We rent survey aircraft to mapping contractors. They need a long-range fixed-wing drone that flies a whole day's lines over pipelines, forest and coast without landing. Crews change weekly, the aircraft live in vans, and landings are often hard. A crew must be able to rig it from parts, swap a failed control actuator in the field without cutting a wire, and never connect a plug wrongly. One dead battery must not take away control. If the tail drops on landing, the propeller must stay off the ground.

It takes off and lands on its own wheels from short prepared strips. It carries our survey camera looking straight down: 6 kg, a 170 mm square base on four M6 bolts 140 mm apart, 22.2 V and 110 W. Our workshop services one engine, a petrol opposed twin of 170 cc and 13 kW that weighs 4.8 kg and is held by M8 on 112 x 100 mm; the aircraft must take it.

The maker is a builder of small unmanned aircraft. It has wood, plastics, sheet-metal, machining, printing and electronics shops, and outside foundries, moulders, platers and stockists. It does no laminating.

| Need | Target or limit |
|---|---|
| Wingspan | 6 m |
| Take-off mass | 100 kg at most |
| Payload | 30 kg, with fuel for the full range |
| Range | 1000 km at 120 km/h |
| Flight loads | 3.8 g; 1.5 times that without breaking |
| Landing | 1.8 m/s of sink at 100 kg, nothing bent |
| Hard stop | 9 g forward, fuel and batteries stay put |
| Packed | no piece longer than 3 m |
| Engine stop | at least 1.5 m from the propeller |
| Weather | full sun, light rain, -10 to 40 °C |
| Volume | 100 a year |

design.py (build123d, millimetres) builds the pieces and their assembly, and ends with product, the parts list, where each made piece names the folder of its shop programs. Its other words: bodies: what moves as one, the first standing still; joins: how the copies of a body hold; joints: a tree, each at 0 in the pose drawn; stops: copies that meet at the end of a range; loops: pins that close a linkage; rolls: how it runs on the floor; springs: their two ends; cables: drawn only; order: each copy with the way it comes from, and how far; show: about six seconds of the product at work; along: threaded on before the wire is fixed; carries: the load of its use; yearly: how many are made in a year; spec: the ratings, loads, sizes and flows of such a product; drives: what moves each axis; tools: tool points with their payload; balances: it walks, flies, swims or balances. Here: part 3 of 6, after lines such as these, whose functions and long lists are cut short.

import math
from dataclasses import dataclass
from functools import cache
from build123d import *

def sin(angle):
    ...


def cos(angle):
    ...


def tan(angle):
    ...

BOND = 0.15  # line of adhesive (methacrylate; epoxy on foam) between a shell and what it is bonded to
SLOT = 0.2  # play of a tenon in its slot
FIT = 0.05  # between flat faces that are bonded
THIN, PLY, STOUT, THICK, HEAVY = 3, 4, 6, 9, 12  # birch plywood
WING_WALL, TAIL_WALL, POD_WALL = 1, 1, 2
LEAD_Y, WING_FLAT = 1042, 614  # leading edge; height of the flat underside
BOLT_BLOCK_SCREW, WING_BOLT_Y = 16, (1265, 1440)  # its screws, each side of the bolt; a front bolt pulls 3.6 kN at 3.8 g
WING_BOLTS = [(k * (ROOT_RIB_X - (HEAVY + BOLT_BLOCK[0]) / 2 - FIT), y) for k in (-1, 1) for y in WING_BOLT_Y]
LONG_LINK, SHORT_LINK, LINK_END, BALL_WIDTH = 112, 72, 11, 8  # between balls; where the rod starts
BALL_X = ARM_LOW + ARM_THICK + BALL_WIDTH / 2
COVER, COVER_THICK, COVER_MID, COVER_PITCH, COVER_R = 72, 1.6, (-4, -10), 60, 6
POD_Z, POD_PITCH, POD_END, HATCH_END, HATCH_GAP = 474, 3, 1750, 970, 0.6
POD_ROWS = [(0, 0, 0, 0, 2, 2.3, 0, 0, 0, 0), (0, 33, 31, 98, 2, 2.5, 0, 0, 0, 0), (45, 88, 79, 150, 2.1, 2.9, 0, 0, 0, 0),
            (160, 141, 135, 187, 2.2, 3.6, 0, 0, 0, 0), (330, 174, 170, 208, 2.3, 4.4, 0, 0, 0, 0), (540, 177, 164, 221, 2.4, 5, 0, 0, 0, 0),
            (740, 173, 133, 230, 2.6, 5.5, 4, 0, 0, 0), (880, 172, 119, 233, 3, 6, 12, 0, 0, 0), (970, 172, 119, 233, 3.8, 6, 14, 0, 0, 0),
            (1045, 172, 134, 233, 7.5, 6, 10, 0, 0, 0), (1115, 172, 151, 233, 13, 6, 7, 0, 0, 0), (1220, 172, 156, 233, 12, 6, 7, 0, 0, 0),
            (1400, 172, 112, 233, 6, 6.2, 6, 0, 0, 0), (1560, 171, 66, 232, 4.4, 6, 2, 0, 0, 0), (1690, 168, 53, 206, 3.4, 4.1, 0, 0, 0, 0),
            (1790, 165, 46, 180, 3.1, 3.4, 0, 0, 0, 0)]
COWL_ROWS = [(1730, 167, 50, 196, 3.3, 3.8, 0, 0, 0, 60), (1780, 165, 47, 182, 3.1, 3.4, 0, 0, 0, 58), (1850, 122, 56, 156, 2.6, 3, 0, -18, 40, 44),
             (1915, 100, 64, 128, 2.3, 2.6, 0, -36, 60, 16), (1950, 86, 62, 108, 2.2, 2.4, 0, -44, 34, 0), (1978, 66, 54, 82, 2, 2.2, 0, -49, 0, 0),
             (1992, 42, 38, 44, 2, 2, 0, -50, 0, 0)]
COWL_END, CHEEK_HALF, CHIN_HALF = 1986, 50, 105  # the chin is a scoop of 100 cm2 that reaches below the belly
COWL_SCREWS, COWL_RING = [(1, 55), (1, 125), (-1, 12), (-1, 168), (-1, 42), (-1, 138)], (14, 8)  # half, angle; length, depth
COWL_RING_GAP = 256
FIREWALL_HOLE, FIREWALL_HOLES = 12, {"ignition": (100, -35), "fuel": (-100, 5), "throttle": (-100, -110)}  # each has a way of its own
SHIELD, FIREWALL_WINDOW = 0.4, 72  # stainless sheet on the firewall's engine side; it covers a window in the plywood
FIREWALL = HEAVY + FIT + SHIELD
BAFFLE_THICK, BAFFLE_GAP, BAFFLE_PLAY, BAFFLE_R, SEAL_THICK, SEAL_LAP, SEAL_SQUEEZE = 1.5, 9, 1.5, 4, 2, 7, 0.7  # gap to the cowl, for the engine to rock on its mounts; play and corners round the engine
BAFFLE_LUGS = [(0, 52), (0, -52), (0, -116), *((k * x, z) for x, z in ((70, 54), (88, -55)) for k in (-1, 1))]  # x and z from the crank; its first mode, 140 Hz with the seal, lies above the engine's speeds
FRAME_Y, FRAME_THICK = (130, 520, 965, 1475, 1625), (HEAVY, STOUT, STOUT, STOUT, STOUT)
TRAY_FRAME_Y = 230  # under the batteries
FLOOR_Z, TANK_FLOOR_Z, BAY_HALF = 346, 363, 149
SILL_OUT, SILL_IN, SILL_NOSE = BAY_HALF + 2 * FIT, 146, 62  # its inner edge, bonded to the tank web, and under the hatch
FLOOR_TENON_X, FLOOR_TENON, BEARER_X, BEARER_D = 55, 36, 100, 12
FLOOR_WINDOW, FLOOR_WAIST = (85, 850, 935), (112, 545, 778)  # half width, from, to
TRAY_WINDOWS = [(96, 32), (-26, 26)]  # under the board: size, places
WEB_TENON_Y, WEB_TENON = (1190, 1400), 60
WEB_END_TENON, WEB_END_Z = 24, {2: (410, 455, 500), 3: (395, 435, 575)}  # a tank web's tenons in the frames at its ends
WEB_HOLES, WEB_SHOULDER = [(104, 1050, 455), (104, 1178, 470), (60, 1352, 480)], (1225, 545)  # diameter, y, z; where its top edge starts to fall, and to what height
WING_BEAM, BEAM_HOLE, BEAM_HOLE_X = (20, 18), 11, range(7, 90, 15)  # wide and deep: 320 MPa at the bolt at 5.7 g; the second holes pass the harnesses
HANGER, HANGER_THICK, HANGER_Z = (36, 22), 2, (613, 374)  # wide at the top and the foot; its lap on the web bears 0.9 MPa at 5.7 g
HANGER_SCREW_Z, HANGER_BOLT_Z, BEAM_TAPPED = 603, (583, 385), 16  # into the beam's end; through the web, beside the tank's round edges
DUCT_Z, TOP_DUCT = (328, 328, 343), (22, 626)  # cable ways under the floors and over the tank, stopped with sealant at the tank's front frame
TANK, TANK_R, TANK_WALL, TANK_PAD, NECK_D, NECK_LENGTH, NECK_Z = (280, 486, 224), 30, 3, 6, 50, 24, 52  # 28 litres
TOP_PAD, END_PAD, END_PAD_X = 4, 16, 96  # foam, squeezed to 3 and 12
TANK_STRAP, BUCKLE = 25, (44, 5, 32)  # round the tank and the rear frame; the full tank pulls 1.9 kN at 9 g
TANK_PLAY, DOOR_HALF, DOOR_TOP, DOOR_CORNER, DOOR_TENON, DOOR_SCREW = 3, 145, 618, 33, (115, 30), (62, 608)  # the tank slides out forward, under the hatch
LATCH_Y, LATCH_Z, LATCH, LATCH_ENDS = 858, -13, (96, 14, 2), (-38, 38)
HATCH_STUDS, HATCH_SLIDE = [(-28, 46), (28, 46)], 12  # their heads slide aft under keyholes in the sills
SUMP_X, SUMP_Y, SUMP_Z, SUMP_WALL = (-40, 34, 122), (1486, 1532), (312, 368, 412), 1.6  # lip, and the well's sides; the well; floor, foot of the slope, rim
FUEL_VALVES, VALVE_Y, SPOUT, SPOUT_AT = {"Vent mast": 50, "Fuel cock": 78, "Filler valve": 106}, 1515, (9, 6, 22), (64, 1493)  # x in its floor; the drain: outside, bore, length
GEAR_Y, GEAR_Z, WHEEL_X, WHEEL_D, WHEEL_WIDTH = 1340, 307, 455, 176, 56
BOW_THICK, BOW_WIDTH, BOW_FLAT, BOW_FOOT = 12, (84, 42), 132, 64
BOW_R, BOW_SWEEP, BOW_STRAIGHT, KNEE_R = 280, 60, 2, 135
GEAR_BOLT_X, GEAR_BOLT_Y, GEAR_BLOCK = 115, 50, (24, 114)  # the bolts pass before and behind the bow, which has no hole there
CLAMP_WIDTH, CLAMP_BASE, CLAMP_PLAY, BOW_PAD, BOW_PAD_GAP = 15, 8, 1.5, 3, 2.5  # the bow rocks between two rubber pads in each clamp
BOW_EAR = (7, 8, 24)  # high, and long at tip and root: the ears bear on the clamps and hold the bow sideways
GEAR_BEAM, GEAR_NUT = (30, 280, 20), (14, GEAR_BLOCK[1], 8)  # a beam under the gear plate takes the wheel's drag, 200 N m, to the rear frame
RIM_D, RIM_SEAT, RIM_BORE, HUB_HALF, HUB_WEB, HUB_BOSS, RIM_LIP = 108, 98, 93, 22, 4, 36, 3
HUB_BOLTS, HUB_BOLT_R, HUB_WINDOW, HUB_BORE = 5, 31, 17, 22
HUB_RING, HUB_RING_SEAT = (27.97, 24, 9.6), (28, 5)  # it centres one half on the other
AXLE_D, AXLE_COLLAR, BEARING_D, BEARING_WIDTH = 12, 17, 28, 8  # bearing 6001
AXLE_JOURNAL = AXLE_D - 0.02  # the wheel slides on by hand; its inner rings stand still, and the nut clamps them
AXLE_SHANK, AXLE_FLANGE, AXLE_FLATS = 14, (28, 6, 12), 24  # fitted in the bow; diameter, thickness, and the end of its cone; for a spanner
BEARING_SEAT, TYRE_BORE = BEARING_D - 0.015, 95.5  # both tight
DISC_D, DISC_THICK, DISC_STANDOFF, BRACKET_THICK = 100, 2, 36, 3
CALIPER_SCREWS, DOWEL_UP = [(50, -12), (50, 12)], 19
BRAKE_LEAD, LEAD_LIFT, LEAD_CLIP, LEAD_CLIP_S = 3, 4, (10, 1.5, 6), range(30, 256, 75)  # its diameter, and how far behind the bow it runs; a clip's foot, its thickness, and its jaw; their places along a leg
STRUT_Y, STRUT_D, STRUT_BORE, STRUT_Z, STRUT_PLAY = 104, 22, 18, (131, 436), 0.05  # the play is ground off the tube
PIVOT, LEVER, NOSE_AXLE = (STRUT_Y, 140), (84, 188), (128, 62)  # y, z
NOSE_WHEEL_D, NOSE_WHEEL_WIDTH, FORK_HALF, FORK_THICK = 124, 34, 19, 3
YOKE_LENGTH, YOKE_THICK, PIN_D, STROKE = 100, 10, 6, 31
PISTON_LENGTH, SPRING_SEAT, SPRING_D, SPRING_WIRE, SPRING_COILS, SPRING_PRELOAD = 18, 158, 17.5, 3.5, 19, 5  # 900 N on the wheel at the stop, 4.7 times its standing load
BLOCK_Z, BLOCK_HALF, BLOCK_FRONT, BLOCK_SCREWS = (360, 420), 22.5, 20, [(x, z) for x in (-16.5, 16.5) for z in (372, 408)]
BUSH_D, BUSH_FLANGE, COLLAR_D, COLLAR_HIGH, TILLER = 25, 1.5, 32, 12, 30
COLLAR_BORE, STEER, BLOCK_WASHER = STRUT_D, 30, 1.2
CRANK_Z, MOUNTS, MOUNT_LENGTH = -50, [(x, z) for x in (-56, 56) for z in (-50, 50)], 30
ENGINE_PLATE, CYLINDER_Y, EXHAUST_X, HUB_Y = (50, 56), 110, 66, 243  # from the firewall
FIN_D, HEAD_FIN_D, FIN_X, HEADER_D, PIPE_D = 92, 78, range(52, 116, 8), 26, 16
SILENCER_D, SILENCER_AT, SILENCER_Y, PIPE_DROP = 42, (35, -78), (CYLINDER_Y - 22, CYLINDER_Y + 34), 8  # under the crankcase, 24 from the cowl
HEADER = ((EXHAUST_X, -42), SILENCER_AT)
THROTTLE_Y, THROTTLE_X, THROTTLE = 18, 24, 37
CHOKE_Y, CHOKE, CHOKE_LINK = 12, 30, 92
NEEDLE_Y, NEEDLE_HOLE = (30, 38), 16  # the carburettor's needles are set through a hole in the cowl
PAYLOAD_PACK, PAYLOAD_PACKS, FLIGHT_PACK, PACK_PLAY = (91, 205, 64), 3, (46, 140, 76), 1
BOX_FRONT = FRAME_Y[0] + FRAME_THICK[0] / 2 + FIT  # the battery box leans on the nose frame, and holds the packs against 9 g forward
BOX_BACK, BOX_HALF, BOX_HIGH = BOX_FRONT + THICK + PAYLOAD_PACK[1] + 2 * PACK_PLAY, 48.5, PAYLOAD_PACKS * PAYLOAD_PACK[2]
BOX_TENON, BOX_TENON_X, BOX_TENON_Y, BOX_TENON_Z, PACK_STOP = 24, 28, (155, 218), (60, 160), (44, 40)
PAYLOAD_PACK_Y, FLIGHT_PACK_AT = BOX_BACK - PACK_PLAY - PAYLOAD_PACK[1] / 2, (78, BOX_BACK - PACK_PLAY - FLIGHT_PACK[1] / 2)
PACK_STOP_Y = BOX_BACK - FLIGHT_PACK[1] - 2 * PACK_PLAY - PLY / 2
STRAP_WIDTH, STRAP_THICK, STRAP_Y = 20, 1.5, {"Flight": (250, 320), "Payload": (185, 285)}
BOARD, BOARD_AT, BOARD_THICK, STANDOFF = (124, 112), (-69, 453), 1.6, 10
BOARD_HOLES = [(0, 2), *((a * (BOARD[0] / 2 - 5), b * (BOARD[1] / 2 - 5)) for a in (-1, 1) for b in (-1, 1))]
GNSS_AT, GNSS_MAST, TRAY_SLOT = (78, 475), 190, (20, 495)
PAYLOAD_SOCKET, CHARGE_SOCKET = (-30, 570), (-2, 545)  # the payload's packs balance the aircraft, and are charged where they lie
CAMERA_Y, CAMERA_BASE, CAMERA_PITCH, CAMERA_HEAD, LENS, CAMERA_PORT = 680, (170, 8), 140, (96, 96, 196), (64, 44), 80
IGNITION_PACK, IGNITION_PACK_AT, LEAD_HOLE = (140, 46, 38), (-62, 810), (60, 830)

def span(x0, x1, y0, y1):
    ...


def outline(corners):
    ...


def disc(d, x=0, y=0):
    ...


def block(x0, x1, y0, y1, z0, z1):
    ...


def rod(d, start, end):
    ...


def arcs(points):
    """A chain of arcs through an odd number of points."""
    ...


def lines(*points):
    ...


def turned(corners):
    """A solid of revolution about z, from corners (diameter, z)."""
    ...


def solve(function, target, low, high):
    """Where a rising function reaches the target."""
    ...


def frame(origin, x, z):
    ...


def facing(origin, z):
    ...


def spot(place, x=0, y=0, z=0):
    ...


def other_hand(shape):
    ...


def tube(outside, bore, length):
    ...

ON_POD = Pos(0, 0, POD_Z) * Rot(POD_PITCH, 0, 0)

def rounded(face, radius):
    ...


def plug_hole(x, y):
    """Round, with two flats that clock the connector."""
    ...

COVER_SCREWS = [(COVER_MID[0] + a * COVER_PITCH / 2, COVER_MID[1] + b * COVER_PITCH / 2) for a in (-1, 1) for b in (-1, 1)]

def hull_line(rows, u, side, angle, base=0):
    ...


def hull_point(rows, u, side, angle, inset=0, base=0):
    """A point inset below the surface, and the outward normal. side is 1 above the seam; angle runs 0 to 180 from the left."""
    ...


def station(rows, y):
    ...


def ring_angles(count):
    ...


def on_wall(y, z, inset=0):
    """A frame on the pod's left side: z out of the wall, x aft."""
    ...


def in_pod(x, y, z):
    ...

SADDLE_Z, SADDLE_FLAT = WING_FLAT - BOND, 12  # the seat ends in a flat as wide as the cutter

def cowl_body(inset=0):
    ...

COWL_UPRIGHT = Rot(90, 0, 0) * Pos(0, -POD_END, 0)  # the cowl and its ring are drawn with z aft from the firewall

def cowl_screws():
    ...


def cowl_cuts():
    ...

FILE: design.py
def cowl_holes():
    """Diameter and frame of the drilled holes: for the screws, and in line with the carburettor's needles."""
    u = station(COWL_ROWS, POD_END + sum(NEEDLE_Y) / 2)
    wall = hull_line(COWL_ROWS, u, -1, solve(lambda angle: -hull_line(COWL_ROWS, u, -1, angle).Z, -CRANK_Z, 0, 90))
    return [*((4.5, place) for place in cowl_screws()), (NEEDLE_HOLE, COWL_UPRIGHT * facing((-wall.X, wall.Y, wall.Z), (-1, 0, 0)))]


def make_cowl():
    with BuildPart() as part:
        add(COWL_UPRIGHT * cowl_body())
        add(COWL_UPRIGHT * cowl_body(POD_WALL), mode=Mode.SUBTRACT)
        add(block(-300, 300, -300, 300, 2 * BOND, COWL_END - POD_END), mode=Mode.INTERSECT)
        for cut in cowl_cuts():
            extrude(cut, amount=300, both=True, mode=Mode.SUBTRACT)
        for d, place in cowl_holes():
            add(place * rod(d, (0, 0, -6), (0, 0, 3)), mode=Mode.SUBTRACT)
    return part.part


def make_cowl_ring_left():
    """Half of the ring, which is open at the chin, where the cooling air comes in."""
    length, depth = COWL_RING
    sections = []
    for y, inset in ((POD_END + FIT, POD_WALL + 0.5), (POD_END + length, POD_WALL + 0.5), (POD_END + length, POD_WALL + depth)):
        points = []
        for side, angles in ((-1, ring_angles(24)[8::-1]), (1, ring_angles(24)[1:13])):
            points += [hull_point(COWL_ROWS, solve(lambda u: hull_point(COWL_ROWS, u, side, a, inset)[0].Y, y, 0, 0.5), side, a, inset)[0] for a in angles]
        points = [(p.X, -p.Z) for p in points] + [(-p.X, -p.Z) for p in points[-2::-1]]
        sections.append(Wire([*arcs(points), *lines(points[-1], points[0])]))
    with BuildPart() as part:
        add(Solid.make_loft([Pos(0, 0, FIT) * sections[0], Pos(0, 0, length) * sections[1]], True))
        add(Solid.extrude(Face(sections[2]), (0, 0, 2 * length)), mode=Mode.SUBTRACT)
        add([block(-300, COWL_RING_GAP / 2, 0, 300, -1, 2 * length), block(-300, SLOT, -300, 300, -1, 2 * length)], mode=Mode.SUBTRACT)
        for place in cowl_screws():
            add(place * rod(5, (0, 0, 0), (0, 0, -2 * depth)), mode=Mode.SUBTRACT)  # for M4 heat-set inserts
    return part.part


def make_cowl_ring_right():
    return other_hand(make_cowl_ring_left())


def cowl_section(y, inset):
    """The room in the cowl at y behind the firewall: x across, y up from the crank."""
    halves = []
    for side in (-1, 1):
        at = lambda u, angle: hull_point(COWL_ROWS, u, side, angle, inset)[0]
        points = [at(solve(lambda u: at(u, angle).Y, POD_END + y, 0, 0.8), angle) for angle in ring_angles(48)[side > 0:25]]
        halves.append([(p.X, p.Z - CRANK_Z) for p in points[:-1]] + [(0, points[-1].Z - CRANK_Z)])
    left = halves[0][::-1] + halves[1]
    return Face(Wire([*arcs(left), *arcs([(-x, z) for x, z in left])]))


def engine_window():
    """Close round fins, crankcase and silencers, so that the air has to pass between the fins."""
    play, cuts = BAFFLE_PLAY, [disc(78 + 2 * BAFFLE_PLAY)]
    for k in (-1, 1):
        for low, high, x0, x1 in ((-29, 29, 0, 124), (-11, 11, 0, 140), (-FIN_D / 2, FIN_D / 2, FIN_X[0], FIN_X[-2] + 2), (-HEAD_FIN_D / 2, HEAD_FIN_D / 2, FIN_X[0], FIN_X[-1] + 2)):
            cuts.append(rounded(span(k * (x0 - play), k * (x1 + play), low - play, high + play), BAFFLE_R))
        ends = [Vector(k * x, z) for x, z in HEADER]
        along, half = ends[1] - ends[0], HEADER_D / 2 + play
        header = Pos((ends[0] + ends[1]) / 2) * Rot(0, 0, math.degrees(math.atan2(along.Y, along.X)))
        cuts += [disc(SILENCER_D + 2 * play, *tuple(ends[1])[:2]), disc(2 * half, *tuple(ends[0])[:2]), header * span(-along.length / 2, along.length / 2, -half, half)]
    return cuts


def make_baffle():
    """Parts the cowl at the cylinders: cold air before it, with carburettor, ignition, servo and cowl ring; hot air behind."""
    with BuildPart() as part:
        with BuildSketch():
            add(cowl_section(CYLINDER_Y + BAFFLE_THICK, POD_WALL + BAFFLE_GAP))
            for cut in [*engine_window(), *(disc(4.5, *at) for at in BAFFLE_LUGS)]:
                add(cut, mode=Mode.SUBTRACT)
        extrude(amount=BAFFLE_THICK / 2, both=True)
    return part.part


def make_baffle_seal():
    with BuildPart() as part:
        with BuildSketch():
            add(cowl_section(CYLINDER_Y, POD_WALL - SEAL_SQUEEZE))
            add(cowl_section(CYLINDER_Y, POD_WALL + BAFFLE_GAP + SEAL_LAP), mode=Mode.SUBTRACT)
        extrude(amount=SEAL_THICK / 2, both=True)
    return part.part


def bulkhead(y, thickness, place=ON_POD, ease=0):
    """The outline that fits the pod between two faces at y; x across, y up. place: the pod, as the bulkhead's own axes see it."""
    halves = []
    for side in (-1, 1):
        points = []
        for angle in ring_angles(36)[1:-1][:18]:
            at = lambda u: spot(place, *hull_point(POD_ROWS, u, side, angle, POD_WALL + BOND + ease * (side > 0))[0])
            faces = [at(solve(lambda u: at(u).Y, y + k * thickness / 2, 0.05, 1)) for k in (-1, 1)]
            middle = spot(place, 0, y, 0).Z
            points.append(min(((p.X, p.Z) for p in faces), key=lambda p: math.hypot(p[0], p[1] - middle)))
        halves.append(points + [(-x, z) for x, z in points[-2::-1]])
    return Face(Wire([*arcs(halves[0]), *arcs(halves[1]), *lines(halves[0][0], halves[1][0]), *lines(halves[0][-1], halves[1][-1])]))


def seam_height(y):
    return POD_Z + y * tan(POD_PITCH)


def sill_notches(z):
    half = STOUT / 2 + 0.35
    return [span(k * (SILL_OUT - SLOT / 2), k * 200, z - half, z + half) for k in (-1, 1)]


def floor_slots(top, thickness):
    half = (FLOOR_TENON + SLOT) / 2
    return [span(k * FLOOR_TENON_X - half, k * FLOOR_TENON_X + half, top - thickness - SLOT, top + SLOT / 2) for k in (-1, 1)]


def window(half, low, high, radius):
    return rounded(span(-half, half, low, high), radius)

def web_slots(index, inner=BAY_HALF - PLY - SLOT):
    half = (WEB_END_TENON + SLOT) / 2
    return [span(k * inner, k * (BAY_HALF + SLOT / 2), z - half, z + half) for k in (-1, 1) for z in WEB_END_Z[index]]


BEARER_Z = FLOOR_Z - PLY - FIT - BEARER_D / 2
BEARER_HOLES = [(BEARER_D + SLOT, k * BEARER_X, BEARER_Z) for k in (-1, 1)]
STEERING_ARM_Z = BLOCK_Z[1] + BUSH_FLANGE + 2 * FIT
STEERING_COVER = frame((SHORT_LINK, FRAME_Y[0] - FRAME_THICK[0] / 2 - COVER_THICK, STEERING_ARM_Z + COLLAR_HIGH + BALL_WIDTH / 2 - BALL_X), (0, 0, 1), (0, 1, 0))
THROTTLE_COVER = frame((THROTTLE_X - BALL_X, COVER_THICK, -SHORT_LINK), (1, 0, 0), (0, -1, 0))  # from the crank's axis on the firewall
CHOKE_TURN = Rot(0, 90, 0)  # the choke's shaft points down, and its servo lies to the right
CHOKE_COVER = CHOKE_TURN * Pos(0, 0, SHORT_LINK - CHOKE_LINK) * THROTTLE_COVER


def pod_frame(index, cuts, top=None):
    y = FRAME_Y[index]
    with BuildPart() as part:
        with BuildSketch():
            add(bulkhead(y, FRAME_THICK[index]))
            for cut in [*cuts, *([span(-200, 200, top, 2 * top)] if top else []), *(index > 1) * sill_notches(seam_height(y))]:
                add(cut, mode=Mode.SUBTRACT)
        extrude(amount=FRAME_THICK[index] / 2, both=True)
    return part.part


def under_sill(index):
    return seam_height(FRAME_Y[index] - FRAME_THICK[index] / 2) - STOUT / 2 - FIT


def make_nose_frame():
    pilots = [disc(3.2, at.X, at.Z) for at in (spot(STEERING_COVER, x, y) for x, y in COVER_SCREWS)]
    return pod_frame(0, [*(disc(5.5, *at) for at in BLOCK_SCREWS), *pilots, *floor_slots(FLOOR_Z + THICK - PLY, THICK), disc(56, -62, 425), disc(12, 108, 460)], under_sill(0))


def make_tray_frame():
    with BuildPart() as part:
        with BuildSketch():
            add(bulkhead(TRAY_FRAME_Y, PLY))
            add(span(-200, 200, FLOOR_Z - PLY - FIT, 2 * FLOOR_Z), mode=Mode.SUBTRACT)
        extrude(amount=PLY / 2, both=True)
    return part.part


def make_bay_frame():
    slots = [span(k * 20, k * 80, FLOOR_Z - PLY - SLOT, FLOOR_Z + SLOT / 2) for k in (-1, 1)]
    return pod_frame(1, [window(146, FLOOR_Z + 16, 700, 40), *slots, *(disc(*hole) for hole in BEARER_HOLES), window(32, DUCT_Z[0] - 24, DUCT_Z[0] + 6, 8)], under_sill(1))


def make_tank_front_frame():
    """Its window passes the tank."""
    way_out = window(TANK[0] / 2 + TANK_PLAY, TANK_Z - TANK[2] / 2 - TANK_PLAY, TANK_Z + TANK[2] / 2 + TANK_PLAY, TANK_R + TANK_PLAY)
    return pod_frame(2, [way_out, *web_slots(2, TANK[0] / 2), *floor_slots(FLOOR_Z, PLY), *floor_slots(TANK_FLOOR_Z, THICK), *(disc(*hole) for hole in BEARER_HOLES), window(20, DUCT_Z[1] - 10, DUCT_Z[1] + 6, 7),
                         *(disc(d, k * x, z) for d, (x, z) in ((8, TOP_DUCT), (8, DOOR_SCREW)) for k in (-1, 1))])


def make_tank_door():
    """Shuts the tank bay off from the batteries, and carries no load; it stands in two notches of the payload floor."""
    edge = [(DOOR_HALF, FLOOR_Z + FIT), (DOOR_HALF, DOOR_TOP - DOOR_CORNER), (DOOR_HALF - DOOR_CORNER, DOOR_TOP)]
    with BuildPart() as part:
        with BuildSketch():
            add([outline(edge + [(-x, z) for x, z in edge[::-1]]), *tenons(FLOOR_Z - PLY + 0.5, FLOOR_Z + 1, *DOOR_TENON)])
            with Locations(*[(k * DOOR_SCREW[0], DOOR_SCREW[1]) for k in (-1, 1)]):
                Circle(3.3, mode=Mode.SUBTRACT)
        extrude(amount=THIN / 2, both=True)
    return part.part


def make_tank_rear_frame():
    strap_slots = [span(k * (TANK[0] / 2 - FIT), k * (BAY_HALF - PLY), TANK_Z - TANK_STRAP / 2 - 1, TANK_Z + TANK_STRAP / 2 + 1) for k in (-1, 1)]
    return pod_frame(3, [window(END_PAD_X - 12, SUMP_Z[2] + 4, WING_FLAT - 36, 30), *floor_slots(TANK_FLOOR_Z, THICK), *web_slots(3), *strap_slots,
                         window(30, DUCT_Z[2] - 8, DUCT_Z[2] + 8, 7)], SADDLE_Z)


def make_rear_frame():
    return pod_frame(4, [window(128, 372, 592, 60)])


def firewall_plate(thickness, screw_d, cuts=()):
    pilots = [disc(screw_d, at.X, at.Z + CRANK_Z) for at in (spot(cover, x, y) for cover in (THROTTLE_COVER, CHOKE_COVER) for x, y in COVER_SCREWS)]
    with BuildPart() as part:
        with BuildSketch():
            add(bulkhead(POD_END - FIREWALL / 2, FIREWALL, Pos(0, 0, 0), 0.5))
            add([*cuts, *pilots], mode=Mode.SUBTRACT)
            with Locations(*[(x, z + CRANK_Z) for x, z in MOUNTS]):
                Circle(4.5, mode=Mode.SUBTRACT)
            with Locations(*FIREWALL_HOLES.values()):
                Circle(FIREWALL_HOLE / 2, mode=Mode.SUBTRACT)  # hose and leads
        extrude(amount=thickness / 2, both=True)
    return part.part


def make_firewall():
    return firewall_plate(HEAVY, 1.6, [*sill_notches(0), disc(FIREWALL_WINDOW, 0, CRANK_Z)])


def make_fire_shield():
    return firewall_plate(SHIELD, 2.6)


def seam_edge(u, heights, inset):
    """The narrowest the room gets between the given heights, as x and y."""
    points = []
    for z in heights:
        side = 1 if z >= 0 else -1
        points.append(hull_point(POD_ROWS, u, side, solve(lambda angle: abs(hull_line(POD_ROWS, u, side, angle).Z), abs(z), 0, 90), inset)[0])
    point = min(points, key=lambda p: p.X - p.Y * (u < 0.1))
    return point.X, point.Y


LATCH_TONGUE = (26, 8, 26)  # length, thickness, height above the seam


def make_sill():
    last = station(POD_ROWS, POD_END - 1)
    edge = [seam_edge(0.05 + (last - 0.05) * k / 52, (-STOUT / 2, STOUT / 2), POD_WALL + BOND) for k in range(53)]
    inner = [(SILL_OUT, edge[-1][1]), (SILL_OUT, HATCH_END - 28), (SILL_IN, HATCH_END - 58), (SILL_IN, 400), (128, 260), (100, 140), (82, 84), (50, SILL_NOSE), (FIT, SILL_NOSE), (FIT, edge[0][1])]
    wall = on_wall(LATCH_Y, LATCH_Z).position.X - POD_WALL
    with BuildPart() as part:
        with BuildSketch():
            add(Face(Wire([*arcs(edge), *lines(edge[-1], *inner, edge[0])])))
            add(span(wall - LATCH_TONGUE[1] - 2, 200, LATCH_Y - LATCH_TONGUE[0] / 2 - HATCH_SLIDE - 1, LATCH_Y + LATCH_TONGUE[0] / 2 + 1), mode=Mode.SUBTRACT)
            for y in (in_pod(0, at, seam_height(at))[1] for at in WING_BOLT_Y):
                add(span(0, SILL_OUT + HANGER_THICK + SLOT, y - HANGER[0] / 2 - 1, y + HANGER[0] / 2 + 1), mode=Mode.SUBTRACT)
            x, y = HATCH_STUDS[1]
            add([disc(11, x, y - HATCH_SLIDE), span(x - 3.3, x + 3.3, y - HATCH_SLIDE, y + 0.5), disc(6.6, x, y + 0.5)], mode=Mode.SUBTRACT)
        extrude(amount=STOUT / 2, both=True)
    return part.part


HATCH_PLATE_Z = (STOUT + THICK) / 2 + 0.5


def make_hatch_plate():
    edge = [seam_edge(0.04 + 0.07 * k / 8, (HATCH_PLATE_Z + THICK / 2,), POD_WALL + BOND) for k in range(9)]
    left = [(-x, y) for x, y in edge]
    with BuildPart() as part:
        with BuildSketch():
            add(Face(Wire([*arcs(edge), *arcs(left), *lines(edge[0], left[0]), *lines(edge[-1], left[-1])])))
            with Locations(*HATCH_STUDS):
                Circle(4, mode=Mode.SUBTRACT)  # for the tee nuts
        extrude(amount=THICK / 2, both=True)
    return part.part


def make_latch_tongue():
    """Hangs from the hatch inside the tub. Its outer face follows both walls; drawn about the latch's screw."""
    length, thick, high = LATCH_TONGUE
    back = on_wall(LATCH_Y, LATCH_Z).inverse()
    face = [tuple(spot(back * on_wall(LATCH_Y, z, POD_WALL + BOND)))[1:] for z in (LATCH_Z - 9, -1, 1, high / 2, high)]
    with BuildPart() as part:
        with BuildSketch(Plane.YZ):
            add(outline([*face, (face[-1][0], -POD_WALL - thick), (face[0][0], -POD_WALL - thick)]))
        extrude(amount=length / 2, both=True)
        add(rod(5, (0, 0, 0), (0, 0, -20)), mode=Mode.SUBTRACT)  # for an M4 heat-set insert
    return part.part


def make_latch_plate():
    with BuildPart() as part:
        with BuildSketch():
            SlotOverall(*LATCH[:2])
            add([disc(4.5), *(disc(3.4, x) for x in LATCH_ENDS)], mode=Mode.SUBTRACT)
        extrude(amount=LATCH[2] / 2, both=True)
    return part.part


def tenons(y0, y1, x=FLOOR_TENON_X, width=FLOOR_TENON):
    return [span(k * x - width / 2, k * x + width / 2, y0, y1) for k in (-1, 1)]


def between(index):
    return FRAME_Y[index] + FRAME_THICK[index] / 2 + FIT, FRAME_Y[index + 1] - FRAME_THICK[index + 1] / 2 - FIT


BOARD_SCREWS = [(BOARD_AT[0] + x, BOARD_AT[1] + y) for x, y in BOARD_HOLES]
PACKS = [("Payload", PAYLOAD_PACK, 0, PAYLOAD_PACK_Y), *(("Flight", FLIGHT_PACK, k * FLIGHT_PACK_AT[0], FLIGHT_PACK_AT[1]) for k in (-1, 1))]


def make_avionics_tray():
    y0, y1 = between(0)
    with BuildPart() as part:
        with BuildSketch():
            edge = [(80, y0), (116, 230), (136, 340), (136, y1)]
            add([outline(edge + [(-x, y) for x, y in edge[::-1]]), *tenons(y0 - FRAME_THICK[0], y0 + 1), *tenons(y1 - 1, y1 + STOUT, 66, 27)])
            with Locations(*BOARD_SCREWS):
                Circle(1.7, mode=Mode.SUBTRACT)
            with Locations(*[(x + k * (size[0] + STRAP_THICK) / 2, y) for name, size, x, _ in PACKS for y in STRAP_Y[name] for k in (-1, 1)]):
                Rectangle(PLY, STRAP_WIDTH + 2, mode=Mode.SUBTRACT)
            with Locations(*[(k * (BOX_HALF + THIN / 2), y) for k in (-1, 1) for y in BOX_TENON_Y]):
                Rectangle(THIN + SLOT, BOX_TENON + SLOT, mode=Mode.SUBTRACT)
            with Locations(*[(k * FLIGHT_PACK_AT[0], PACK_STOP_Y) for k in (-1, 1)], *[(k * BOX_TENON_X, BOX_BACK + PLY / 2) for k in (-1, 1)]):
                Rectangle(BOX_TENON + SLOT, PLY + SLOT, mode=Mode.SUBTRACT)
            with Locations(*[(BOARD_AT[0], BOARD_AT[1] + y) for y in TRAY_WINDOWS[1]]):
                SlotOverall(*TRAY_WINDOWS[0], mode=Mode.SUBTRACT)
            with Locations(TRAY_SLOT):
                SlotOverall(50, 24, mode=Mode.SUBTRACT)
        extrude(amount=PLY / 2, both=True)
    return part.part


# The battery box; its pieces are drawn with y up from the tray
def make_box_front():
    """Thicker than the heads of the nose leg's screws, which lie in its holes."""
    heads = [(17, *at) for at in BLOCK_SCREWS] + [(8, at.X, at.Z) for at in (spot(STEERING_COVER, x, y) for x, y in COVER_SCREWS) if at.X < BOX_HALF]
    with BuildPart() as part:
        with BuildSketch():
            add(span(FIT - BOX_HALF, BOX_HALF - FIT, FIT, BOX_HIGH))
            add([window(28, 92, BOX_HIGH - 40, 15), *(disc(d, x, z - FLOOR_Z) for d, x, z in heads)], mode=Mode.SUBTRACT)
        extrude(amount=THICK / 2, both=True)
    return part.part


STOP_TENON_Z = (PACK_STOP[1] - 16, PACK_STOP[1])


def make_box_side():
    with BuildPart() as part:
        with BuildSketch():
            add(span(BOX_FRONT, BOX_BACK - FIT, FIT, BOX_HIGH))
            add([span(y - BOX_TENON / 2, y + BOX_TENON / 2, 0.5 - PLY, 1) for y in BOX_TENON_Y])
            add([span(BOX_BACK - 1, BOX_BACK + PLY, z - BOX_TENON / 2, z + BOX_TENON / 2) for z in BOX_TENON_Z])
            add(span(PACK_STOP_Y - (PLY + SLOT) / 2, PACK_STOP_Y + (PLY + SLOT) / 2, STOP_TENON_Z[0] - SLOT, STOP_TENON_Z[1] + SLOT), mode=Mode.SUBTRACT)
            add([rounded(span(BOX_FRONT + 28, BOX_BACK - 22, 102, BOX_HIGH - 22), 25), rounded(span(PACK_STOP_Y + 20, BOX_BACK - 22, 22, 80), 25)], mode=Mode.SUBTRACT)
        extrude(amount=THIN / 2, both=True)
    return part.part


def make_box_back():
    """Its slot passes the leads of the payload's packs, and its low wings stop the flight packs."""
    half, wing = BOX_HALF + THIN + 6, FLIGHT_PACK_AT[0] + FLIGHT_PACK[0] / 2
    with BuildPart() as part:
        with BuildSketch():
            add([span(-half, half, FIT, BOX_HIGH), span(-wing, wing, FIT, 22), *tenons(0.5 - PLY, 1, BOX_TENON_X, BOX_TENON)])
            add(window(20, 34, 2 * BOX_HIGH, 12), mode=Mode.SUBTRACT)
            with Locations(*[(k * (BOX_HALF + THIN / 2), z) for k in (-1, 1) for z in BOX_TENON_Z]):
                Rectangle(THIN + SLOT, BOX_TENON + SLOT, mode=Mode.SUBTRACT)
        extrude(amount=PLY / 2, both=True)
    return part.part


def make_pack_stop():
    """Stands before a flight pack, tenoned into the tray and the box's side."""
    root, middle = BOX_HALF + THIN + FIT, FLIGHT_PACK_AT[0]
    with BuildPart() as part:
        with BuildSketch():
            add(outline([(root, FIT), (root + PACK_STOP[0], FIT), (root + PACK_STOP[0], PACK_STOP[1] / 2), (middle, PACK_STOP[1]), (root, PACK_STOP[1])]))
            add([span(middle - BOX_TENON / 2, middle + BOX_TENON / 2, 0.5 - PLY, 1), span(BOX_HALF + 0.5, root + 1, *STOP_TENON_Z)])
        extrude(amount=PLY / 2, both=True)
    return part.part


CAMERA_BOLTS = [(a * CAMERA_PITCH / 2, CAMERA_Y + b * CAMERA_PITCH / 2) for a in (-1, 1) for b in (-1, 1)]


def make_payload_floor():
    y0, y1 = between(1)
    with BuildPart() as part:
        with BuildSketch():
            add([span(-140, 140, y0, y1), *tenons(y0 - STOUT, y0 + 1, 34, 27), *tenons(y1 - 1, y1 + STOUT)])
            with Locations(*CAMERA_BOLTS):
                Circle(4, mode=Mode.SUBTRACT)  # for the tee nuts
            add([disc(CAMERA_PORT, 0, CAMERA_Y), plug_hole(*PAYLOAD_SOCKET), plug_hole(*CHARGE_SOCKET), disc(12, *LEAD_HOLE)], mode=Mode.SUBTRACT)
            add([window(*FLOOR_WINDOW, 20), *(rounded(span(k * FLOOR_WAIST[0], k * 200, *FLOOR_WAIST[1:]), 20) for k in (-1, 1))], mode=Mode.SUBTRACT)
            add(tenons(y1 - THIN - SLOT, y1 + 1, DOOR_TENON[0], DOOR_TENON[1] + 2 * SLOT), mode=Mode.SUBTRACT)  # for the tank's door
        extrude(amount=PLY / 2, both=True)
    return part.part


def make_floor_bearer():
    return tube(BEARER_D, BEARER_D - 2, FRAME_Y[2] - FRAME_Y[1] + STOUT)


GEAR_BOLTS = [(a * GEAR_BOLT_X, GEAR_Y + b * GEAR_BOLT_Y) for a in (-1, 1) for b in (-1, 1)]
TANK_Y = (FRAME_Y[2] + FRAME_Y[3] - STOUT) / 2
TANK_Z = TANK_FLOOR_Z + TANK_PAD + TANK[2] / 2
BEAM_LOW = WING_FLAT - FIT - WING_BEAM[1]
BEAM_Z = BEAM_LOW + WING_BEAM[1] / 2


def web_notches():
    return [span(k * (BAY_HALF - PLY - SLOT / 2), k * 200, y - (WEB_TENON + SLOT) / 2, y + (WEB_TENON + SLOT) / 2) for k in (-1, 1) for y in WEB_TENON_Y]


def make_gear_plate():
    y0, y1 = between(2)
    with BuildPart() as part:
        with BuildSketch():
            add([span(-BAY_HALF, BAY_HALF, y0, y1), *tenons(y0 - STOUT, y1 + STOUT)])
            add([*web_notches(), window(92, y0 + 95, GEAR_Y + 38, 30), window(116, y0 + 95, y1 - GEAR_BEAM[1] - 16, 30)], mode=Mode.SUBTRACT)
            with Locations((-GEAR_BOLT_X, GEAR_Y), (GEAR_BOLT_X, GEAR_Y)):
                Rectangle(GEAR_NUT[0] + 2 * SLOT, GEAR_NUT[1] + 2 * SLOT, mode=Mode.SUBTRACT)
        extrude(amount=THICK / 2, both=True)
    return part.part


def make_tank_web():
    """Takes the wing's bolts from the hangers to both frames, the sill and the gear plate."""
    (y0, y1), low, high = between(2), TANK_FLOOR_Z + FIT, BEAM_LOW - FIT
    with BuildPart() as part:
        with BuildSketch():
            add(outline([(y0, low), (y1, low), (y1, high), (WEB_SHOULDER[0], high), (y0, WEB_SHOULDER[1])]))
            add([span(y - WEB_TENON / 2, y + WEB_TENON / 2, low - THICK, low + 1) for y in WEB_TENON_Y])
            for index, ends in ((2, (y0 - STOUT, y0 + 1)), (3, (y1 - 1, y1 + STOUT))):
                add([span(*ends, z - WEB_END_TENON / 2, z + WEB_END_TENON / 2) for z in WEB_END_Z[index]])
            add([*(disc(*hole) for hole in WEB_HOLES), *(disc(4.2, y, z) for y in WING_BOLT_Y for z in HANGER_BOLT_Z)], mode=Mode.SUBTRACT)
        extrude(amount=PLY / 2, both=True)
    return part.part


BEAM_HALF = BAY_HALF + FIT


def make_wing_beam():
    """The wing lies on two of these, and its bolts go into them."""
    with BuildPart() as part:
        Box(2 * BEAM_HALF, *WING_BEAM)
        with Locations(*[(x, 0) for x, y in WING_BOLTS if y == WING_BOLT_Y[0]]):
            Hole(4)  # M8
        for k in (-1, 1):
            add([rod(BEAM_HOLE, (k * x, -WING_BEAM[0], 0), (k * x, WING_BEAM[0], 0)) for x in BEAM_HOLE_X], mode=Mode.SUBTRACT)
            tapped = turned([(0, 0), (6, 0), (6, -BEAM_TAPPED), (5, -BEAM_TAPPED), (5, -BEAM_TAPPED - 4), (0, -BEAM_TAPPED - 5.5)])
            add(facing((k * BEAM_HALF, 0, HANGER_SCREW_Z - BEAM_Z), (k, 0, 0)) * tapped, mode=Mode.SUBTRACT)  # M6
    return part.part


def make_wing_hanger():
    """From the end of a wing beam down the outside of the tank web, to which it is bonded and bolted."""
    edge = [(HANGER[1] / 2, HANGER_Z[1]), (HANGER[0] / 2, HANGER_Z[0])]
    with BuildPart() as part:
        with BuildSketch():
            add(rounded(outline(edge + [(-x, z) for x, z in edge[::-1]]), 5))
            add([disc(6.1, 0, HANGER_SCREW_Z), *(disc(4.2, 0, z) for z in HANGER_BOLT_Z)], mode=Mode.SUBTRACT)
        extrude(amount=HANGER_THICK / 2, both=True)
    return part.part


def tank_body(inset):
    with BuildPart() as part:
        Box(*(size - 2 * inset for size in TANK))
        fillet(part.edges(), TANK_R - inset)
        add(rod(NECK_D - 2 * inset, (0, 0, NECK_Z), (0, inset - TANK[1] / 2 - NECK_LENGTH, NECK_Z)))
    return part.part


def make_fuel_tank():
    with BuildPart() as part:
        add(tank_body(0))
        add(tank_body(TANK_WALL), mode=Mode.SUBTRACT)
        add(rod(36, (0, 0, NECK_Z), (0, -TANK[1], NECK_Z)), mode=Mode.SUBTRACT)
    return part.part


def make_tank_cap():
    """A stopper that is drawn tight in the neck, with barbs for the pickup with its filter, the filler and the vent, and the level sender in the middle."""
    with BuildPart() as part:
        add(turned([(0, -12), (35, -12), (39, -7), (39, 0), (NECK_D, 0), (NECK_D, 4), (0, 4)]))
        with PolarLocations(14, 3, 90):
            Cylinder(2.5, 16, align=(Align.CENTER, Align.CENTER, Align.MIN))
    return part.part


def foam_pad(length, width, thickness):
    with BuildPart() as part:
        with BuildSketch():
            RectangleRounded(length, width, 4)
        extrude(amount=thickness / 2, both=True)
    return part.part


def make_tank_pad():
    return foam_pad(220, 40, TANK_PAD)


def make_tank_top_pad():
    return foam_pad(200, WING_BEAM[0] - 2, TOP_PAD)


def make_tank_end_pad():
    return foam_pad(160, 20, END_PAD)


def make_tank_strap():
    half, front, back = TANK[0] / 2, TANK_Y - TANK[1] / 2, FRAME_Y[3] + STOUT / 2
    with BuildPart() as part:
        with BuildSketch():
            for out, mode in ((STRAP_THICK, Mode.ADD), (0, Mode.SUBTRACT)):
                loop = span(-half - out, half + out, front - out, back + out)
                add(loop.fillet_2d(TANK_R + out, loop.vertices().group_by(Axis.Y)[0]), mode=mode)
        extrude(amount=TANK_STRAP / 2, both=True)
        add(block(-BUCKLE[0] / 2, BUCKLE[0] / 2, front - BUCKLE[1], front, -BUCKLE[2] / 2, BUCKLE[2] / 2))
    return part.part


def sump_body(inset):
    """A hopper against the tank's rear frame, and a well below it; with inset, the room inside."""
    (lip, near, far), (floor, foot, rim), wall = SUMP_X, SUMP_Z, FRAME_Y[3] + STOUT / 2 + FIT
    top, slope = rim + bool(inset), (rim - 12 - foot) / (near - lip)
    lift = inset * (math.hypot(1, slope) - slope)
    with BuildPart() as part:
        with BuildSketch(Plane.XZ.offset(-wall - inset)):
            add(outline([(near + inset, floor + inset), (far - inset, floor + inset), (far - inset, top), (lip + inset, top), (lip + inset, rim - 12 + lift), (near + inset, foot + lift)]))
        extrude(amount=wall - SUMP_Y[1] + 2 * inset)
        with BuildSketch(Plane.YZ):
            knee = floor + 28 + inset / 2
            add(outline([(wall + inset - 1, floor - 1), (SUMP_Y[0] + inset, floor - 1), (SUMP_Y[0] + inset, knee), (wall + inset - 1, knee + SUMP_Y[0] - wall + 1)]))
        extrude(amount=2 * far, both=True, mode=Mode.SUBTRACT)
    return part.part


def make_fuel_sump():
    outside, bore, length = SPOUT
    with BuildPart() as part:
        add([sump_body(0), rod(outside, (*SPOUT_AT, SUMP_Z[0] + 1), (*SPOUT_AT, SUMP_Z[0] - length))])
        add([sump_body(SUMP_WALL), rod(bore, (*SPOUT_AT, SUMP_Z[0] + 5), (*SPOUT_AT, SUMP_Z[0] - length))], mode=Mode.SUBTRACT)
        add([rod(12.4, (x, VALVE_Y, SUMP_Z[0] - 1), (x, VALVE_Y, SUMP_Z[0] + 5)) for x in FUEL_VALVES.values()], mode=Mode.SUBTRACT)
    return part.part


# Main gear
LEG_X = BOW_FLAT + BOW_R * sin(BOW_SWEEP) + BOW_STRAIGHT * cos(BOW_SWEEP) + KNEE_R * (1 - sin(BOW_SWEEP))
AXLE_Z, GEAR_BEAM_Z = WHEEL_D / 2, TANK_FLOOR_Z - THICK - GEAR_BEAM[2]
CLAMP_Z = (GEAR_Z - BOW_THICK - BOW_PAD_GAP - CLAMP_BASE, GEAR_Z + BOW_PAD_GAP)
AXLE_START = LEG_X + BRACKET_THICK
AXLE_SEAT = WHEEL_X - HUB_HALF - AXLE_START  # length of the collar


def bow_face(depth):
    """Points along a face of the bow's left leg, from the flat to the foot."""
    at = lambda x, z, r, angle: (x + (r - depth) * sin(angle), z + (r - depth) * cos(angle))
    big = (BOW_FLAT, GEAR_Z - BOW_R, BOW_R)
    small = (LEG_X - KNEE_R, big[1] + (BOW_R - KNEE_R) * cos(BOW_SWEEP) - BOW_STRAIGHT * sin(BOW_SWEEP), KNEE_R)
    return [at(*big, BOW_SWEEP * k / 2) for k in range(3)] + [at(*small, BOW_SWEEP + (90 - BOW_SWEEP) * k / 2) for k in range(3)] + [(LEG_X - depth, BOW_FOOT)]


BOW_RADII = (BOW_R - BOW_THICK / 2, KNEE_R - BOW_THICK / 2)
BOW_RUNS = (BOW_RADII[0] * math.radians(BOW_SWEEP), BOW_STRAIGHT, BOW_RADII[1] * math.radians(90 - BOW_SWEEP), bow_face(BOW_THICK / 2)[5][1] - BOW_FOOT)
BOW_TAPER = math.degrees(math.atan((BOW_WIDTH[0] - BOW_WIDTH[1]) / 2 / sum(BOW_RUNS)))


def bow_half_width(s):
    """s runs along the middle of a leg, from the flat; the blank tapers evenly."""
    return (BOW_WIDTH[0] + (BOW_WIDTH[1] - BOW_WIDTH[0]) * s / sum(BOW_RUNS)) / 2


def bow_edge(s):
    """A frame on the rear edge of the left leg: x along the leg, y aft."""
    place, left = Pos(BOW_FLAT, 0, GEAR_Z - BOW_THICK / 2), s
    for run, radius in zip(BOW_RUNS[:3], (BOW_RADII[0], 0, BOW_RADII[1])):
        step = min(max(left, 0), run)
        place *= Pos(0, 0, -radius) * Rot(0, math.degrees(step / radius), 0) * Pos(0, 0, radius) if radius else Pos(step, 0, 0)
        left -= step
    return place * Pos(left, bow_half_width(s), 0)


def bow_ears():
    """In plan, on the flat, just inboard of the clamps."""
    (high, tip, root), x, y = BOW_EAR, GEAR_BOLT_X - CLAMP_WIDTH / 2 - SLOT, BOW_WIDTH[0] / 2
    corners = [(x + 1, y - 1), (x + 1, y), (x, y + 1), (x, y + high), (x - tip, y + high), (x - root, y), (x - root, y - 1)]
    return [[(a * x, b * y) for x, y in corners][::a * b] for a in (-1, 1) for b in (-1, 1)]


def make_gear_bow():
    edges, (outer, inner) = [], (bow_face(0), bow_face(BOW_THICK))
    for k in (-1, 1):
        for face in (outer, inner):
            points = [(k * x, z) for x, z in face]
            edges += [*arcs(points[:3]), *lines(*points[2:4]), *arcs(points[3:6]), *lines(*points[5:])]
        edges += lines((k * outer[-1][0], BOW_FOOT), (k * inner[-1][0], BOW_FOOT))
    for face in (outer, inner):
        edges += lines(face[0], (-face[0][0], face[0][1]))
    with BuildPart() as part:
        with BuildSketch(Plane.XZ):
            add(Face(Wire(edges)))
        extrude(amount=BOW_WIDTH[0] / 2, both=True)
        taper = Solid.make_loft([bow_edge(sum(BOW_RUNS) * k / 24) * Plane.YZ.location * span(0, 40, -BOW_THICK, BOW_THICK).outer_wire() for k in range(-1, 26)])
        for corner in (taper, taper.mirror(Plane.XZ)):
            add([corner, corner.mirror(Plane.YZ)], mode=Mode.SUBTRACT)
        with BuildSketch(Plane.XY.offset(GEAR_Z)):
            add([outline(corners) for corners in bow_ears()])
        extrude(amount=BOW_THICK, dir=(0, 0, -1))
        for d, z in ((AXLE_SHANK, AXLE_Z), (5, AXLE_Z + DOWEL_UP)):
            add(rod(d, (-WHEEL_X, 0, z), (WHEEL_X, 0, z)), mode=Mode.SUBTRACT)
    return part.part


def make_lead_clip():
    """Holds a brake's lead on the bow's rear edge, away from disc and tyre. x runs along the lead, and y out of the edge."""
    foot, thick, jaw = LEAD_CLIP
    with BuildPart() as part:
        add([block(-foot / 2, foot / 2, 0, thick, -foot / 2, foot / 2), block(-jaw / 2, jaw / 2, 0, LEAD_LIFT + jaw / 2, -jaw / 2, jaw / 2)])
        add([rod(BRAKE_LEAD, (-foot, LEAD_LIFT, 0), (foot, LEAD_LIFT, 0)), block(-foot, foot, LEAD_LIFT, foot, -1, 1)], mode=Mode.SUBTRACT)
    return part.part


def make_gear_block():
    with BuildPart() as part:
        with BuildSketch():
            Rectangle(*GEAR_BLOCK)
            with GridLocations(0, 2 * GEAR_BOLT_Y, 1, 2):
                Circle(3.3, mode=Mode.SUBTRACT)
        extrude(amount=(GEAR_BEAM_Z - CLAMP_Z[1]) / 2, both=True)
    return part.part


def make_gear_clamp():
    """A stirrup under the bow; its legs seat on the gear block, and so set the pads' squeeze. y is up."""
    with BuildPart() as part:
        with BuildSketch():
            add(span(-GEAR_BLOCK[1] / 2, GEAR_BLOCK[1] / 2, *CLAMP_Z))
            add(window(BOW_WIDTH[0] / 2 + CLAMP_PLAY, CLAMP_Z[0] + CLAMP_BASE, 2 * GEAR_Z, CLAMP_PLAY), mode=Mode.SUBTRACT)
        extrude(amount=CLAMP_WIDTH / 2, both=True)
        add([rod(6.6, (k * GEAR_BOLT_Y, CLAMP_Z[0], 0), (k * GEAR_BOLT_Y, CLAMP_Z[1], 0)) for k in (-1, 1)], mode=Mode.SUBTRACT)
    return part.part


def make_bow_pad():
    return foam_pad(CLAMP_WIDTH, BOW_WIDTH[0] - 2, BOW_PAD)


def make_gear_beam():
    """Drawn about the bolts."""
    back = between(2)[1] - GEAR_Y
    with BuildPart() as part:
        with BuildSketch():
            add(span(-GEAR_BEAM[0] / 2, GEAR_BEAM[0] / 2, back - GEAR_BEAM[1], back))
            with GridLocations(0, 2 * GEAR_BOLT_Y, 1, 2):
                Circle(3.3, mode=Mode.SUBTRACT)
        extrude(amount=GEAR_BEAM[2] / 2, both=True)
    return part.part


def make_gear_nut():
    with BuildPart() as part:
        with BuildSketch():
            RectangleRounded(*GEAR_NUT[:2], 2)
            with GridLocations(0, 2 * GEAR_BOLT_Y, 1, 2):
                Circle(3, mode=Mode.SUBTRACT)  # M6
        extrude(amount=GEAR_NUT[2] / 2, both=True)
    return part.part


def axle_corners():
    """Diameter and z, from the stud to the wheel's end. The stud's relief lies deep in the bow, where shank and flange have taken the bending."""
    grip, seat, end = BRACKET_THICK + BOW_THICK, AXLE_SEAT + 2 * HUB_HALF - 0.5, AXLE_SEAT + 2 * HUB_HALF + 13
    shank, (flange, thick, cone) = AXLE_SHANK - 0.03, AXLE_FLANGE
    stud = [(10, -grip - 17), (12, -grip - 16), (12, 1 - grip), (9.6, 1 - grip), (9.6, 4 - grip), (shank - 1, 4 - grip), (shank, 4.5 - grip), (shank, 0)]
    return stud + [(flange, 0), (flange, thick), (AXLE_COLLAR, cone), (AXLE_COLLAR, AXLE_SEAT), (AXLE_JOURNAL, AXLE_SEAT), (AXLE_JOURNAL, seat - 0.5),
                   (AXLE_D - 1, seat), (8, seat), (8, seat + 2.5), (10, seat + 2.5), (10, end - 1), (8, end)]


def make_main_axle():
    corners = axle_corners()
    with BuildPart() as part:
        add(turned([(0, corners[0][1]), *corners, (0, corners[-1][1])]))  # M12 at the bow, M10 at the wheel
        add([block(k * AXLE_FLATS / 2, k * AXLE_FLANGE[0], -AXLE_FLANGE[0], AXLE_FLANGE[0], -1, AXLE_FLANGE[2]) for k in (-1, 1)], mode=Mode.SUBTRACT)
    return part.part


def make_hub_half():
    with BuildPart() as part:
        seat, deep = HUB_RING_SEAT
        add(turned([(HUB_BORE, deep), (seat, deep), (seat, 0.5), (seat + 1, 0), (RIM_SEAT, 0), (RIM_SEAT, HUB_HALF - RIM_LIP), (RIM_D, HUB_HALF - RIM_LIP), (RIM_D, HUB_HALF), (BEARING_SEAT + 1, HUB_HALF),
                    (BEARING_SEAT, HUB_HALF - 0.5), (BEARING_SEAT, HUB_HALF - BEARING_WIDTH), (HUB_BORE, HUB_HALF - BEARING_WIDTH)]))
        with BuildSketch(Plane.XY.offset(HUB_WEB)):
            Circle(RIM_BORE / 2)
            Circle(HUB_BOSS / 2, mode=Mode.SUBTRACT)
        extrude(amount=HUB_HALF, mode=Mode.SUBTRACT)
        with PolarLocations(HUB_BOLT_R, HUB_BOLTS):
            Hole(2.25)
        with PolarLocations(HUB_BOLT_R + 1, HUB_BOLTS, 180 / HUB_BOLTS):
            Hole(HUB_WINDOW / 2)
    return part.part


def make_hub_ring():
    with BuildPart() as part:
        add(tube(*HUB_RING))
        chamfer(part.edges().filter_by(GeomType.CIRCLE).group_by(SortBy.RADIUS)[-1], 0.5)
    return part.part

def tyre(outside, width, seat, bead, lip):
    """bead: half the width between the rim's lips; lip: their diameter."""
    r = outside / 2
    half = [(0, r), (width * 0.24, r - width * 0.04), (width * 0.41, r - width * 0.16), (width / 2, r - width * 0.38), (bead + 3, lip / 2 + 0.2)]
    points = [(radius, 0, z) for z, radius in half] + [(lip / 2 + 0.2, 0, bead), (seat / 2, 0, bead)]
    other = [(x, 0, -z) for x, _, z in points]
    edges = [edge for side in (points, other) for edge in (*arcs(side[:5]), *lines(*side[4:]))]
    with BuildPart() as part:
        revolve(Face(Wire(edges + lines(points[-1], other[-1]))), Axis.Z)
    return part.part


def make_main_tyre():
    return tyre(WHEEL_D, WHEEL_WIDTH, TYRE_BORE, HUB_HALF - RIM_LIP, RIM_D)


def make_bearing_inner_ring():
    return washer(AXLE_D, 17.1, BEARING_WIDTH)


def make_bearing_outer_ring():
    return washer(17.2, BEARING_D, BEARING_WIDTH)


def make_bearing_spacer():
    return tube(16, AXLE_D + 0.5, 2 * (HUB_HALF - BEARING_WIDTH))


def make_disc_spacer():
    return tube(8, 4.5, DISC_STANDOFF)


def make_brake_disc():
    with BuildPart() as part:
        with BuildSketch():
            Circle(DISC_D / 2)
            Circle(HUB_BOLT_R - 9, mode=Mode.SUBTRACT)
            with PolarLocations(HUB_BOLT_R, HUB_BOLTS):
                Circle(2.25, mode=Mode.SUBTRACT)
            with PolarLocations(DISC_D / 2 - 7, 4 * HUB_BOLTS):
                Circle(2, mode=Mode.SUBTRACT)
        extrude(amount=DISC_THICK / 2, both=True)
    return part.part


def make_caliper_bracket():
    with BuildPart() as part:
        with BuildSketch():
            add(rounded(outline([(-15, -15), (20, -20), (58, -20), (58, 20), (20, 26), (-15, 26)]), 6))
            add([disc(AXLE_SHANK + 0.3), disc(5.1, 0, DOWEL_UP), disc(16, 28, 0), *(disc(4.5, *at) for at in CALIPER_SCREWS)], mode=Mode.SUBTRACT)
        extrude(amount=BRACKET_THICK / 2, both=True)
    return part.part


DISC_X = WHEEL_X - HUB_WEB - DISC_STANDOFF - DISC_THICK / 2


def make_brake_caliper():
    jaw = DISC_X - AXLE_START
    with BuildPart() as part:
        add(block(DISC_D / 2 - 13, DISC_D / 2 + 12, -18, 18, 0, jaw + 8))
        fillet(part.edges().filter_by(Axis.Z), 5)
        add(rod(DISC_D + 2, (0, 0, jaw - DISC_THICK / 2 - 0.4), (0, 0, jaw + DISC_THICK / 2 + 0.4)), mode=Mode.SUBTRACT)
        for x, y in CALIPER_SCREWS:
            add(rod(4, (x, y, 0), (x, y, 10)), mode=Mode.SUBTRACT)  # M4
    return part.part


# Nose gear
PISTON_Z = LEVER[1] + math.sqrt(YOKE_LENGTH ** 2 - (STRUT_Y - LEVER[0]) ** 2)
COLLAR_Z = BLOCK_Z[0] - BUSH_FLANGE - 2 * FIT - COLLAR_HIGH
CROSS_PINS = (COLLAR_Z + COLLAR_HIGH / 2, STEERING_ARM_Z + COLLAR_HIGH / 2)
YOKE_HALF = STRUT_D / 2 + 5
SPRING_LENGTH = PISTON_Z - PISTON_LENGTH / 2 - SPRING_SEAT


def across(d, z, y=0):
    return rod(d, (-50, y, z), (50, y, z))


def make_strut():
    with BuildPart() as part:
        add(Pos(0, 0, sum(STRUT_Z) / 2) * tube(STRUT_D - STRUT_PLAY, STRUT_BORE, STRUT_Z[1] - STRUT_Z[0]))
        with BuildSketch(Plane.YZ):
            with Locations((0, PISTON_Z - STROKE / 2)):
                SlotCenterToCenter(STROKE, PIN_D + 0.1, rotation=90)
        extrude(amount=STRUT_D, both=True, mode=Mode.SUBTRACT)
        add([across(PIN_D, PIVOT[1]), *(across(4, z) for z in CROSS_PINS)], mode=Mode.SUBTRACT)
    return part.part


def plunger(low, high):
    with BuildPart() as part:
        add(rod(STRUT_BORE - 0.3, (0, 0, low), (0, 0, high)))
        chamfer(part.edges().filter_by(GeomType.CIRCLE), 0.5)
        add(across(PIN_D, 0), mode=Mode.SUBTRACT)
    return part.part


def make_spring_seat():
    return plunger(STRUT_Z[0] - PIVOT[1], SPRING_SEAT - PIVOT[1])


def make_piston():
    return plunger(-PISTON_LENGTH / 2, PISTON_LENGTH / 2)


def make_strut_spring():
    with BuildPart() as part:
        add(Pos(0, 0, SPRING_LENGTH / 2) * tube(SPRING_D, SPRING_D - 2 * SPRING_WIRE, SPRING_LENGTH))
    return part.part


def make_fork_plate():
    with BuildPart() as part:
        with BuildSketch():
            for a, b in ((LEVER, PIVOT), (PIVOT, NOSE_AXLE)):
                with Locations(((a[0] + b[0]) / 2, (a[1] + b[1]) / 2)):
                    SlotCenterToCenter(math.dist(a, b), 15, rotation=math.degrees(math.atan2(b[1] - a[1], b[0] - a[0])))
            add(disc(20, *PIVOT))
            add([disc(PIN_D, *LEVER), disc(PIN_D, *PIVOT), disc(6.4, *NOSE_AXLE)], mode=Mode.SUBTRACT)
        extrude(amount=FORK_THICK / 2, both=True)
    return part.part


def make_yoke():
    """The link from the fork's lever to the piston; y runs along it."""
    with BuildPart() as part:
        with BuildSketch():
            add([span(-FORK_HALF + 0.2, FORK_HALF - 0.2, -7, 7), span(-YOKE_HALF, YOKE_HALF, 0, YOKE_LENGTH + 7)])
            add(rounded(span(-STRUT_D / 2 - 0.3, STRUT_D / 2 + 0.3, 8, 2 * YOKE_LENGTH), 4), mode=Mode.SUBTRACT)
        extrude(amount=YOKE_THICK / 2, both=True)
        add([across(PIN_D, 0, y) for y in (0, YOKE_LENGTH)], mode=Mode.SUBTRACT)
    return part.part


def pin_corners(grip):
    d = PIN_D - 0.05
    return [(9, 2), (9, 0), (d, 0), (d, -grip), (5, -grip), (5, -grip - 0.8), (d, -grip - 0.8), (d, -grip - 2), (d - 1, -grip - 2.5)]  # for a DIN 6799 clip


FORK_GRIP, PISTON_GRIP = 2 * (FORK_HALF + FORK_THICK) + 0.1, 2 * YOKE_HALF + 0.1


def clevis_pin(grip):
    corners = pin_corners(grip)
    with BuildPart() as part:
        add(turned([(0, corners[0][1]), *corners, (0, corners[-1][1])]))
    return part.part


def make_fork_pin():
    return clevis_pin(FORK_GRIP)


def make_piston_pin():
    return clevis_pin(PISTON_GRIP)


PIVOT_SPACER = FORK_HALF - STRUT_D / 2 - 0.15


def make_pivot_spacer():
    return tube(10, PIN_D + 0.2, PIVOT_SPACER)


def make_strut_block():
    back = FRAME_Y[0] - FRAME_THICK[0] / 2 - STRUT_Y
    with BuildPart() as part:
        with BuildSketch(Plane.XY.offset(BLOCK_Z[0])):
            add(span(-BLOCK_HALF, BLOCK_HALF, -BLOCK_FRONT, back))
            Circle(BUSH_D / 2, mode=Mode.SUBTRACT)
        extrude(amount=BLOCK_Z[1] - BLOCK_Z[0])
        for x, z in BLOCK_SCREWS:
            add(facing((x, back, z), (0, 1, 0)) * turned([(0, 0), (5, 0), (5, -12), (4.2, -12), (4.2, -16), (0, -17.3)]), mode=Mode.SUBTRACT)  # M5
    return part.part


def make_strut_bush():
    """Its bore is given as pressed in."""
    with BuildPart() as part:
        add(turned([(STRUT_D + 0.06, BUSH_FLANGE), (COLLAR_D, BUSH_FLANGE), (COLLAR_D, 0), (BUSH_D + 0.08, 0), (BUSH_D + 0.08, -13.8), (BUSH_D - 1, -15), (STRUT_D + 0.06, -15)]))
    return part.part


def make_strut_collar():
    with BuildPart() as part:
        add(tube(COLLAR_D, COLLAR_BORE, COLLAR_HIGH))
        add(across(4, 0), mode=Mode.SUBTRACT)
    return part.part


def make_tiller():
    with BuildPart() as part:
        with BuildSketch():
            Circle(COLLAR_D / 2 + 1)
            with Locations((0, -TILLER / 2)):
                SlotCenterToCenter(TILLER, 12, rotation=90)
            add([disc(COLLAR_BORE), disc(3, 0, -TILLER)], mode=Mode.SUBTRACT)  # M3
        extrude(amount=COLLAR_HIGH / 2, both=True)
        add(across(4, 0), mode=Mode.SUBTRACT)
    return part.part


def make_nose_tyre():
    return tyre(NOSE_WHEEL_D, NOSE_WHEEL_WIDTH, 78, 11, 84)


def make_nose_hub():
    half = [(12.1, 16), (28, 16), (32, 3), (70, 3), (76, 14), (84, 14), (84, 11), (78, 11)]
    with BuildPart() as part:
        add(turned(half + [(d, -z) for d, z in half[::-1]]))
        with PolarLocations(25, 5):
            Cylinder(6, 20, mode=Mode.SUBTRACT)
    return part.part


def make_nose_wheel_sleeve():
    half = [(6.2, FORK_HALF), (15, FORK_HALF), (15, 16.1), (12, 16.1)]
    with BuildPart() as part:
        add(turned(half + [(d, -z) for d, z in half[::-1]]))
    return part.part
